Subject: Ventilation grille for kitchens and bathrooms

Hello,

We supply housing associations and DIY shops. We need a white, square, louvred ventilation grille to cover air shafts in kitchens, bathrooms and store rooms, on walls and on ceilings. It has no fan or flap of its own, and air must pass either way. We expect to sell 100,000 a year.

It replaces grilles that leave a mark 240 mm square, which must be covered, and it must fit a 280 mm space between cupboards. The shaft openings are up to 160 mm across, round or square. The old wall plugs sit on centres 202 mm wide by 206 mm high and take ST4.2 pan-head screws (head 8 mm across, 3.1 mm high). On tiles, fitters will use adhesive instead. Some square shafts also have our duct flange behind the grille: a plate 170 mm square and 0.8 mm thick, held by four M5 pan-head screws (head 9.5 x 3.7 mm) on 134 mm square centres.

The grille may stand out 20 mm at most, and it should look slim. It should weigh no more than 250 g. We need at least 100 cm2 of free area, yet at least 60% of the shaft should be hidden from someone looking straight at it. No screw may show.

Tenants must be able to wash the greasy parts at the sink without unscrewing anything. Whatever they take off should come away and go back by hand, without tools, with 50 N at most. On a ceiling it must hold at least five times its own weight. Expect steam, grease, washing-up liquid and 0 to 60 °C.

In the shops it hangs on pegs up to 6 mm thick, single, or double at 40 mm centres. The fitter must be able to remove whatever it hangs by, without a tool, and nothing of it may show from the front.

We can pay EUR 1.50 each, packed.

Regards,
Purchasing

# The design

## What the grille has to withstand

The air hardly loads the grille. The real loads come from hands: pressing the louvres in, pulling them out, and breaking off whatever the grille hangs by. On a ceiling the washable part also hangs by its catches.

The fixed sizes come first. The 240 mm mark and the 280 mm space set the outline, and I take 250 mm square. The screws, on 202 x 206 mm centres, fall well inside that, so something must cover them.

## Hiding the screws and freeing the louvres

A one-piece grille with four screw caps is the obvious rival. It makes five pieces, and the tenant would still have to unscrew it to wash it. Two pieces answer both needs: a frame that stays on the wall, and a louvre insert that fills a pocket in it and covers the wall screws, seen straight on.

A steel louvre panel loses on mass. In 0.6 mm sheet it weighs 215 x 219 x 0.6 mm3 x 7.85 g/cm3 = 222 g, which leaves 28 g for the frame. Both pieces are therefore injection moulded, which suits 100,000 a year. Polypropylene would stand the steam, but it shrinks at least twice as much as ABS, and an even gap round a 215 mm pocket depends on shrinkage. I choose white ABS for both, so that they also expand together.

## A slim face with room behind it

A flat face 17 mm deep would look like a box. I make the face part of a cylinder with a horizontal axis, 17 mm deep at mid-height and 8 mm at the top and bottom edges. With the axis that way, every slat is straight.

The border is hollow behind, with walls of 1.8 mm. Left solid, the border alone would weigh about 190 g. The outer skirt and the pocket floor stand on the wall. Between the floor's step and the catch windows lies a flat band about 12 mm wide for adhesive.

## Hiding the shaft without choking it

Slats that overlap would hide everything. But two mould halves that open straight cannot part between overlapping slats, so the gaps would need slides or the slats would have to be separate pieces. At EUR 1.50 I accept a narrow line of sight instead.

Ten slats at a pitch of 23.5 mm leave nine gaps. A slat has a 5.2 mm band flush with the face, a lip that turns back below it, and a blade that rises behind it, at 41 degrees in the middle. The lowest runs into the bottom rail and has no lip. Seen straight on, the gaps are about 5.5 mm at mid-height and 6.9 mm at the widest, near the top.

Most blades near the top and bottom lie flatter. On the lowest slat a 41 degree blade would come within 2 mm of the wall, and the screw heads reach 4.5 mm. At 28 degrees, and trimmed 5 mm from the wall, it clears them by 0.5 mm.

The nine throats between lips and blades add up to about 66 mm. Over a width of 207 mm that gives 137 cm2. Behind the top throat the air must squeeze through 3.1 mm under the second blade, and the floor and corner lands narrow the path further, to an estimated 120 cm2.

A 3 mm centre rib ties each lip to the blade below, so neighbouring slats share a push. It continues behind them as a spine, 1 mm thick at its rear edge, thin enough beside 2 mm slats to limit sink marks.

## The floor: shaft, flange and screws

The flange screws need a land in each corner. A plain 116 mm square opening between the lands would pass 135 cm2. A cross, 177 mm long in both directions and 116 mm wide, passes about 276 cm2, so the floor's opening is not the narrowest place.

The floor steps up by 1 mm over a 187 mm square, which leaves a hollow for the 0.8 mm flange plate. The 5.5 mm holes take its M5 screws.

The wall screws sit in 5 mm slots that run inward from the 202 x 206 mm centres, so they also accept plugs a little too close together along the diagonal. The heads bear on flat seats 1.4 mm from the wall.

## Holding the insert on a ceiling, yet letting go by hand

A plain press fit will not do: a change of 0.1% in shrinkage moves the insert's width by 0.2 mm. I leave a gap of 0.5 mm at each side and 0.4 mm at top and bottom. Twelve low ribs in the pocket centre the insert to 0.1 mm a side, and eight snap arms hold it.

The arms are moulded into the side rails, behind the slat bands. Left free, their barbs would reach 0.8 mm behind the edges of windows in the pocket wall. The window edges keep the arms bent by 0.2 mm, which draws the insert onto its ledge and stops rattle.

The barb is 25 degrees steep going in and 60 degrees coming out. A 75 degree back would lock at a friction of tan 15° = 0.27, which ABS on ABS can reach. At 60 degrees it locks from 0.58, but snap-fit tables give dry ABS on ABS about 0.6 or more, so the back must become less steep.

Each arm is 5 mm wide. With 8 mm arms a level push could take about 70 N if the plastic grips, and 50 N is the limit. The force goes with the width, so 5 mm brings it down to 70 N x 5 / 8 = 44 N.

The windows lie symmetrically about mid-height, so the insert latches either way up after washing.

## Hanging in the shop

A flat tab with a 56 x 12.5 mm slot takes single or double pegs, and a notch above the slot centres the grille on a single one. The tab joins the skirt by a neck 19.5 mm wide, thinned to 0.8 mm. Hanging, that web carries 2 N / 15.6 mm2 = 0.13 MPa. Bent by hand it yields at about 4 N on the tip: 2.1 mm3 x 65 MPa / 37 mm. The scar is on the top edge, against the wall.

## Two moulds without slides

The frame parts at its back face. The core forms the hollows, and also the catch windows, because these are open toward the wall. The tab lies on the parting plane. Four spokes in the air opening feed pads on the back of the step. From a pad to the farthest corner is 130 mm, or 72 times the wall. A single gate at the top edge would have at least 280 mm to fill.

The insert's parting follows the curved face and runs as a saw-tooth between the slats. A direct sprue feeds the centre rib from behind. Main walls have 2 degrees of draft. All gate marks face the wall.

## Putting it together

Nothing is bought in; the installer supplies screws or adhesive. Trim the gates, let both pieces cool flat, lay the frame on its back, and press the insert in at its corners until the catches click. On site the fitter snaps off the tab, pulls out the insert, fixes the frame and presses the insert back.

## Check against the brief

- **Outline:** met. 250 mm square covers the 240 mm mark and fits the 280 mm space once the tab is off.
- **Openings, plugs and flange:** met. The flat back surrounds a 160 mm opening, and the screw and flange positions match. The hold of adhesive on the flat band is to be tested.
- **Depth:** met, 17 mm at the crown against 20 mm.
- **Mass:** met as drawn, about 200 g against 250 g; the webs and the stronger spine must stay within the other 50 g.
- **Free area:** to be worked out again with the webs that must screen the screws, and airflow to be tested. Without them I estimate 120 cm2.
- **Shaft hidden:** met. The widest gap leaves 71% covered, and 60% is asked. Someone looking steeply up from below can see along the blades; turning the insert over cures that.
- **No screws showing:** missed where the duct flange is fitted, since its screw heads show partly through the gaps. On 202 x 206 mm centres the wall screws are hidden from straight in front (at the inner ends of their slots a sliver of the heads shows), but a steep look up through the top gap can catch the upper heads. Webs from lip to blade, like the centre rib but broader, must screen all eight heads; their widths have to be worked out for slanting views too, with the insert either way up, and they use up some of the 20 cm2 of free area in hand.
- **Hand force, 50 N:** to be tested. I estimate about 28 N in or out at normal friction, and 44 N for a level push if the plastic grips. Pressing corner by corner eases it. Neither figure covers a pull on gripping barbs, which may lock: before release their backs must change, and both forces be worked out at a friction of 0.6 or more. Push and pull are to be measured on the first mouldings.
- **Ceiling hold:** to be tested. A pull near a corner may free the insert at about 7.5 N, against a weight of 1 N and the 5 N asked. Less steep barbs, grease and creep lower that, so the hold must be worked out with the new backs.
- **Steam, washing and 0 to 60 °C:** to be tested on moulded parts.
- **Pegs and removal:** met for fit (double pegs take 40 + 6 = 46 mm of the 56 mm slot) and hanging load (0.13 MPa, where ABS bears about 40 MPa); the snap-off force and the look of the scar are to be tested.
- **EUR 1.50:** not costed. Two pieces, one material, no slides and no bought parts serve it. Moulds, moulding and packing must be priced before release.

Two more weak points stay open. The two lowest arms are the shortest and strain to an estimated 1.4% while snapping, against about 1.2% for the others; whether ABS bears that at every wash has to be worked out. And the louvres are slender: a 100 N push on their middle could overstrain the spine, so the insert should be pressed in at its corners. Tenants may not do so, and the spine must be strengthened.

The model that follows still has the open gaps, and must not go to the mouldmaker until the webs, less steep barbs and a stronger spine are in it.

design.py (build123d, millimetres) builds the pieces and their assembly, and ends with product, the parts list, where each made piece names the folder of its shop programs. Its other words: bodies: what moves as one, the first standing still; joins: how the copies of a body hold; order: each copy with the way it comes from, and how far; stands: false if it is held, hung or bolted down; mounted: what a wall, door or bench holds; yearly: how many are made in a year; spec: the ratings, loads, sizes and flows of such a product.

FILE: design.py
"""Square ventilation grille: a wall frame with a hanging tab, and a louvre insert that snaps into it.

Both pieces are drawn with their backs toward z = 0, the wall: x across, y up, z into the room.
"""
from math import asin, cos, radians, sin, sqrt, tan

from build123d import *


# Frame
SIZE = 250
DEPTH, EDGE_DEPTH = 17, 8  # of the curved face, at mid-height and at top and bottom
CROWN_R = ((SIZE / 2) ** 2 + (DEPTH - EDGE_DEPTH) ** 2) / (2 * (DEPTH - EDGE_DEPTH))
EDGE_R = 0.5
WALL, INSIDE_R = 1.8, 0.5
DRAFT, FINE_DRAFT, SHUT_DRAFT = 2, 0.5, 3  # main walls; catches and spine; where steel shuts on steel
POCKET_W, POCKET_H = 215.5, 220
SEAT_Z = 2.3  # ledge that stops the insert
LEDGE_W, LEDGE_H = 207, 213  # inside the ledge
STEP, STEP_R = 187, 5
STEP_RISE, STEP_DRAFT = 1, 35  # hollow behind, for a duct flange
OPENING, BETWEEN_LANDS = 177, 116
FLANGE_HOLE_D, FLANGE_PITCH = 5.5, 134
GATE_PAD_W = 8  # pads on the back of the step, which take the gates
SCREW_D, RECESS_D = 5, 9.6  # for ISO 7049 ST4.2 pan-head wall screws; countersunk heads have room too
RECESS_Z, SCREW_HEAD_H = 1.4, 3.1  # flat seat of their heads, and room for them
SCREW_INNER = (98, 98.5)
SCREW_OUTER = (101, 103)  # the holes run out as slots to fixing centres of 202 x 206

# Hanging tab, snapped off at its notch before fitting. Its slot is an oversize Euro slot, for a single or double shop peg
TAB_Y, TAB_RIM = 142.5, 6.8
PEG_SLOT_W, PEG_SLOT_H, PEG_NOTCH_D = 56, 12.5, 13
NECK_W = 19.5
TAB_T = WALL
BREAK_T, BREAK_W, BREAK_ANGLE = 0.8, 0.5, 30  # web that the notch leaves at the foot of the skirt

# Louvre insert
SIDE_GAP, END_GAP = 0.5, 0.4
INSERT_W, INSERT_H = POCKET_W - 2 * SIDE_GAP, POCKET_H - 2 * END_GAP
RAIL = 2
SLATS, PITCH, TOP_SLAT_Y = 10, 23.5, 99.2
BAND, LIP = 5.2, 3.7  # a slat: flush band, lip that turns back below it, and a blade that rises behind it
LIP_ANGLE, SLAT_T = 24, 2
# Length and angle of each blade. They lie flatter where the frame is shallow: air passes under the second, the third
# clears ISO 7045 M5 pan heads in the flange holes, and the last clears the wall screws
BLADES = [(12.3, 41), (9.8, 31), (10.8, 34), *[(12.3, 41)] * 5, (12, 36), (12.2, 28)]
BACK_Z = RECESS_Z + SCREW_HEAD_H + 0.5  # blades and spine stay this far from the wall
RIB_W, RIB_FOOT = 3, 0.3  # the centre rib lands on this share of each blade
SPINE_T = 1  # the rib goes on behind the slats
SPRUE_Y, SPRUE_D, SPRUE_DRAFT = -7.5, 3.8, 1  # stub of the sprue, behind the middle blade
CHAMFER_W, CHAMFER_H = 1, 1.5  # leads the top and bottom rails into the pocket

# Tapered snap arms in bays of the side rails, two near each corner, behind the bands of slats
# About 28 N push the insert in; a pull of 28 N in the middle, or of 7.5 to 16 N at a slat's end, frees it for cleaning
CATCH_Y = [TOP_SLAT_Y - n * PITCH + 2.8 for n in (1, 2, 7, 8)]
ARM_ROOT_Z, ARM_TIP_Z = (10.8, 12.2, 12.1, 10.2), 0.8
ARM_W, ARM_T, ARM_TAPER = 5, 1, 3.5
BAY_L, BAY_W, BAY_WALL = 6, 9.8, 1
BARB_Z, BARB_LAND, LEAD_IN, HOLD_ANGLE = 2.5, 0.2, 25, 60
CATCH = 0.8  # how far a free barb reaches behind its window's edge
PRELOAD = 0.2  # the arms are drawn free: the edges keep them bent so far, which draws the insert onto its seat

# Their windows in the frame, which take the insert either way up, and the ribs that centre it
WINDOW_Y, WINDOW_W, WINDOW_L = (-82, -59, 59, 82), 18, 6
WINDOW_Z = BARB_Z + BARB_LAND + (CATCH - PRELOAD) / tan(radians(HOLD_ANGLE))
GUIDE_Y, GUIDE_PLAY = (-99, -70.5, -44, 44, 70.5, 99), 0.1
GUIDE_W, GUIDE_H, GUIDE_DRAFT = 2.4, 7, 6

# A slat's section, as (up the face, behind the face) from the lower edge of its band
lip = Vector(-1, 0).rotate(Axis.Z, -LIP_ANGLE)
BAND_TOP, LIP_END = Vector(BAND, 0), lip * LIP
LIP_BACK = LIP_END + lip.rotate(Axis.Z, -90) * SLAT_T
LIP_BEND = Vector(SLAT_T * tan(radians(LIP_ANGLE / 2)), SLAT_T)

TOP = DEPTH + 1  # the pocket and the insert have their sizes at this height, clear of the face


def from_front(z=TOP):
    """A sketch plane at height z that looks toward the wall."""
    return Plane((0, 0, z), x_dir=(-1, 0, 0), z_dir=(0, 0, -1))


def crown(below=0):
    """The cylinder of the curved face, or one that lies so far below it."""
    return Solid.make_cylinder(CROWN_R - below, 2 * SIZE, Plane((-SIZE, 0, DEPTH - CROWN_R), (0, 0, -1), (1, 0, 0)))


def face_z(y):
    """How far the curved face stands from the wall at height y."""
    return DEPTH - CROWN_R + sqrt(CROWN_R ** 2 - y ** 2)


def side_x(width, z):
    """Where the drafted side of the pocket or the insert lies at height z."""
    return width / 2 - (TOP - z) * tan(radians(DRAFT))


def on_slat(n, *points):
    """Points of the section as (y, z) on slat n, from the top. Each slat stands square to the curved face."""
    y = TOP_SLAT_Y - n * PITCH
    a = asin(y / CROWN_R)
    return [(y + p.X * cos(a) - p.Y * sin(a), face_z(y) - p.X * sin(a) - p.Y * cos(a)) for p in points]


def on_blade(n, share, behind=0):
    """A point of slat n's section: at that share of the blade's length, and so far behind its face."""
    length, angle = BLADES[n]
    return BAND_TOP + Vector(share * length, behind).rotate(Axis.Z, angle)


def blade_bend(n):
    """Where the backs of band and blade meet."""
    return Vector(BAND - SLAT_T * tan(radians(BLADES[n][1] / 2)), SLAT_T)


def both_sides(x, heights):
    return [(side * x, y) for side in (-1, 1) for y in heights]


def screw_slots(width):
    """The outlines of the four fixing slots."""
    with BuildSketch() as slots:
        for sx, sy in ((1, 1), (-1, 1), (-1, -1), (1, -1)):
            inner, outer = (Vector(sx * x, sy * y) for x, y in (SCREW_INNER, SCREW_OUTER))
            SlotCenterPoint((inner + outer) / 2, outer, width)
    return slots.sketch


def frame_hollows():
    """All that is cored out of the frame from behind."""
    with BuildPart() as hollows:
        # Channel behind the border
        with BuildSketch():
            RectangleRounded(SIZE - 2 * WALL, SIZE - 2 * WALL, WALL / 2)
        extrude(amount=TOP, taper=DRAFT)
        add(crown(WALL), mode=Mode.INTERSECT)
        with BuildSketch(from_front()):
            RectangleRounded(POCKET_W + 2 * WALL, POCKET_H + 2 * WALL, WALL)
        extrude(amount=TOP + 1, taper=DRAFT, mode=Mode.SUBTRACT)
        fillet(hollows.edges().filter_by(lambda e: e.bounding_box().min.Z > WALL), INSIDE_R)
        # Back of the step, less a gate pad in the middle of each side
        with BuildSketch():
            RectangleRounded(STEP - WALL, STEP - WALL, STEP_R - WALL / 2)
            with PolarLocations(STEP / 2, 4):
                Rectangle(STEP - OPENING + WALL, GATE_PAD_W, mode=Mode.SUBTRACT)
        extrude(amount=STEP_RISE, taper=STEP_DRAFT)
        # Catch windows through the foot of the pocket wall
        with BuildSketch():
            with Locations(both_sides(POCKET_W / 2, WINDOW_Y)):
                Rectangle(WINDOW_L, WINDOW_W)
        extrude(amount=WINDOW_Z, taper=SHUT_DRAFT)
    return hollows.part


def make_frame():
    with BuildPart() as frame:
        # Border with its curved face
        with BuildSketch():
            Rectangle(SIZE, SIZE)
        extrude(amount=TOP, taper=DRAFT)
        add(crown(), mode=Mode.INTERSECT)
        fillet(frame.edges().filter_by(lambda e: e.center().Z > WALL), EDGE_R)
        # Pocket
        with BuildSketch(from_front()):
            Rectangle(POCKET_W, POCKET_H)
        extrude(amount=TOP - SEAT_Z, taper=DRAFT, mode=Mode.SUBTRACT)
        # Guide ribs, which rise out of the side walls toward the seat
        with BuildSketch(Plane.XY.offset(SEAT_Z)):
            with Locations(both_sides(side_x(INSERT_W, SEAT_Z) + GUIDE_PLAY + GUIDE_W / 2, GUIDE_Y)):
                Rectangle(GUIDE_W, GUIDE_W)
        extrude(amount=GUIDE_H, taper=GUIDE_DRAFT)
        # Floor inside the ledge, and its step
        with BuildSketch(from_front(SEAT_Z)):
            Rectangle(LEDGE_W, LEDGE_H)
        extrude(amount=SEAT_Z - WALL, taper=STEP_DRAFT, mode=Mode.SUBTRACT)
        with BuildSketch(Plane.XY.offset(WALL)):
            RectangleRounded(STEP, STEP, STEP_R)
        extrude(amount=STEP_RISE, taper=STEP_DRAFT)
        add(frame_hollows(), mode=Mode.SUBTRACT)
        # Air opening and the flange holes in its corner lands
        with BuildSketch(from_front(WALL + STEP_RISE)):
            Rectangle(OPENING, BETWEEN_LANDS)
            Rectangle(BETWEEN_LANDS, OPENING)
            with GridLocations(FLANGE_PITCH, FLANGE_PITCH, 2, 2):
                Circle(FLANGE_HOLE_D / 2)
        extrude(amount=WALL + STEP_RISE, taper=DRAFT, mode=Mode.SUBTRACT)
        # Fixing slots, recessed for the screw heads
        with BuildSketch(from_front(SEAT_Z)):
            add(screw_slots(SCREW_D))
        extrude(amount=SEAT_Z, taper=DRAFT, mode=Mode.SUBTRACT)
        with BuildSketch(from_front(SEAT_Z)):
            add(screw_slots(RECESS_D))
        extrude(amount=SEAT_Z - RECESS_Z, taper=STEP_DRAFT, mode=Mode.SUBTRACT)
        # Hanging tab on its neck
        with BuildSketch():
            with Locations((0, (SIZE - WALL) / 2)):
                Rectangle(NECK_W, TAB_Y - SIZE / 2, align=(Align.CENTER, Align.MIN))
        extrude(amount=TAB_T, taper=DRAFT)
        for plane, rim, mode in ((Plane.XY, TAB_RIM, Mode.ADD), (from_front(TAB_T), 0, Mode.SUBTRACT)):
            with BuildSketch(plane):
                with Locations((0, TAB_Y)):
                    SlotOverall(PEG_SLOT_W + 2 * rim, PEG_SLOT_H + 2 * rim)
                with Locations((0, TAB_Y + PEG_SLOT_H / 2)):
                    Circle(PEG_NOTCH_D / 2 + rim)
            extrude(amount=TAB_T, taper=DRAFT, mode=mode)
        # Break-off notch across the neck, flush with the skirt
        foot, top = (SIZE / 2 - z * tan(radians(DRAFT)) for z in (BREAK_T, TAB_T))
        flank = (TAB_T - BREAK_T) * tan(radians(BREAK_ANGLE))
        with BuildSketch(Plane.YZ):
            Polygon((foot, BREAK_T), (foot + BREAK_W, BREAK_T), (foot + BREAK_W + flank, TAB_T), (top, TAB_T), align=None)
        extrude(amount=NECK_W, both=True, mode=Mode.SUBTRACT)
    return frame.part


def louvre_troughs():
    """The room in front of the slats: a trough from each lip, or from the top rail, down to the next blade."""
    with BuildPart() as troughs:
        with BuildSketch(Plane.YZ):
            for n in range(SLATS):
                Polygon(*on_slat(n, on_blade(n, -0.1), on_blade(n, 1)), *on_slat(n - 1, LIP_END, -lip), align=None)
        extrude(amount=SIZE / 2, both=True)
        with BuildSketch(from_front()):
            Rectangle(INSERT_W - 2 * RAIL, INSERT_H - 2 * RAIL)
        extrude(amount=TOP, taper=DRAFT, mode=Mode.INTERSECT)
    return troughs.part


def louvre_hollow():
    """The room behind the slats, less the spine and the walls that carry the rails round the bays."""
    with BuildPart() as ribs:
        with BuildSketch(Plane.XY.offset(BACK_Z)):
            Rectangle(SPINE_T, SIZE)
        with BuildSketch(Plane.XY.offset(SEAT_Z)):
            with Locations(both_sides(INSERT_W / 2, CATCH_Y)):
                Rectangle(BAY_L + 2 * BAY_WALL, BAY_W + 2 * BAY_WALL)
        extrude(amount=TOP, taper=-FINE_DRAFT)
    with BuildPart() as hollow:
        with BuildSketch(Plane.YZ) as section:
            backs = [p for n in range(SLATS) for p in on_slat(
                n, on_blade(n, 1), on_blade(n, 1, SLAT_T), blade_bend(n), LIP_BEND, LIP_BACK, LIP_END)]
            Polygon(*backs, (-SIZE / 2, -DEPTH), (SIZE / 2, -DEPTH), align=None)
            bends = [p for n in range(SLATS) for p in on_slat(n, blade_bend(n), LIP_BEND)]
            fillet([section.vertices().sort_by_distance(p)[0] for p in bends], SLAT_T)
            Rectangle(SIZE, 2 * BACK_Z)
        extrude(amount=SIZE / 2, both=True)
        with BuildSketch():
            Rectangle(INSERT_W - 2 * RAIL, INSERT_H - 2 * RAIL)
        extrude(amount=TOP, taper=DRAFT, mode=Mode.INTERSECT)
        add(ribs.part, mode=Mode.SUBTRACT)
    return hollow.part


def rib_web(n):
    """The centre rib from the lip above slat n to its blade, drafted both ways from the line between their ends."""
    lip_back, lip_end = on_slat(n - 1, LIP_BACK, LIP_END)
    foot, tip, tip_back = on_slat(n, on_blade(n, 1 - RIB_FOOT), on_blade(n, 1), on_blade(n, 1, SLAT_T / 2))
    start, end = Vector(0, *tip), Vector(0, *lip_end)
    with BuildPart() as web:
        with BuildSketch(Plane.YZ):
            Polygon(lip_back, lip_end, foot, tip, tip_back, align=None)
        extrude(amount=RIB_W, both=True)
        with BuildSketch(Plane(start, x_dir=(1, 0, 0), z_dir=Vector(1, 0, 0).cross(end - start))):
            Rectangle(RIB_W, PITCH)
        extrude(amount=2 * SLAT_T, both=True, taper=DRAFT, mode=Mode.INTERSECT)
    return web.part


def snap_arms(y, root_z):
    """The two arms at height y. Their outer faces run up to the face, so that the mould reaches the backs of the barbs."""
    top = face_z(y) + 1
    outer = side_x(INSERT_W, top)
    back = outer + (top - WINDOW_Z) * tan(radians(FINE_DRAFT))
    heel = back - ARM_T
    root = heel - (root_z - ARM_TIP_Z) * tan(radians(ARM_TAPER))
    crest = side_x(POCKET_W, WINDOW_Z) + CATCH
    back_z = BARB_Z + BARB_LAND + (crest - back) / tan(radians(HOLD_ANGLE))
    nose = crest - (BARB_Z - ARM_TIP_Z) * tan(radians(LEAD_IN))
    with BuildPart() as arms:
        with BuildSketch(Plane.XZ) as profile:
            Polygon((root, root_z), (heel, ARM_TIP_Z), (nose, ARM_TIP_Z), (crest, BARB_Z), (crest, BARB_Z + BARB_LAND),
                    (back, back_z), (outer, top), (root - 1.2 * INSIDE_R, root_z), align=None)
            fillet(profile.vertices().sort_by_distance((root, root_z))[0], INSIDE_R)
            mirror(about=Plane.YZ)
        extrude(amount=SIZE / 2, both=True)
        with BuildSketch(from_front(top)):
            with Locations((0, y)):
                Rectangle(SIZE, ARM_W)
        extrude(amount=TOP, taper=SHUT_DRAFT, mode=Mode.INTERSECT)
    return arms.part


def make_insert():
    with BuildPart() as insert:
        # Blank that fills the pocket, chamfered to enter it
        with BuildSketch(from_front()):
            Rectangle(INSERT_W, INSERT_H)
        extrude(amount=TOP - SEAT_Z, taper=DRAFT)
        back = insert.faces().sort_by(Axis.Z)[0]
        chamfer(back.edges().filter_by(Axis.X), CHAMFER_W, CHAMFER_H, reference=back)
        # Slats, rails and the sprue's stub are what the hollow and the troughs leave
        add(louvre_hollow(), mode=Mode.SUBTRACT)
        with Locations((0, SPRUE_Y, ARM_TIP_Z)):
            Cone(SPRUE_D / 2, SPRUE_D / 2 + DEPTH * tan(radians(SPRUE_DRAFT)), DEPTH, align=(None, None, Align.MIN))
        add(louvre_troughs(), mode=Mode.SUBTRACT)
        add([rib_web(n) for n in range(1, SLATS)])
        # The rails' corners give way to the heads of the wall screws
        with BuildSketch():
            add(screw_slots(RECESS_D))
        extrude(amount=BACK_Z, taper=DRAFT, mode=Mode.SUBTRACT)
        # Bays, and the snap arms in them
        for y, root_z in zip(CATCH_Y, ARM_ROOT_Z):
            with BuildSketch():
                with Locations(both_sides(INSERT_W / 2, [y])):
                    Rectangle(BAY_L, BAY_W)
            extrude(amount=root_z, taper=FINE_DRAFT, mode=Mode.SUBTRACT)
            add(snap_arms(y, root_z))
        add(crown(), mode=Mode.INTERSECT)
    return insert.part


if __name__ == "__main__":
    on_wall = Location((0, 0, SIZE / 2), (90, 0, 0))
    assembly = Compound(children=[
        on_wall * make_frame(),  # Frame-1
        on_wall * make_insert(),  # Louvre insert-1
    ])

product = {
    "name": "Ventilation grille 250 x 250 with removable louvre insert",
    "yearly": 100000,
    "pieces": {
        "Frame": {"folder": "frame", "material": "ABS", "finish": "white plastic"},
        "Louvre insert": {"folder": "louvre_insert", "material": "ABS", "finish": "white plastic"},
    },
    "bodies": {"grille": ["Frame-1", "Louvre insert-1"]},
    "joins": [["Louvre insert-1", "Frame-1", "snap"]],  # a releasable snap: the barbs' sloped backs let go under a pull
    "order": [{"put": ["Frame-1"]}, {"put": ["Louvre insert-1"], "from": [0, -1, 0], "travel": DEPTH + 5}],
    "stands": False,
    "mounted": ["Frame-1"],  # by four wall screws or adhesive, which the installer supplies
    "spec": {
        "size": [SIZE, DEPTH, TAB_Y + (SIZE + PEG_SLOT_H + PEG_NOTCH_D) / 2 + TAB_RIM],
        "grams": 200,
        # Air flows either way through all nine gaps, 0.012 m2 at their narrowest
        "flows": [{"of": "air", "in": [SIZE / 8, -DEPTH + 2, SIZE / 2 - PITCH / 4], "out": [SIZE / 8, -WALL, SIZE / 2], "bore": 6}],
    },
}
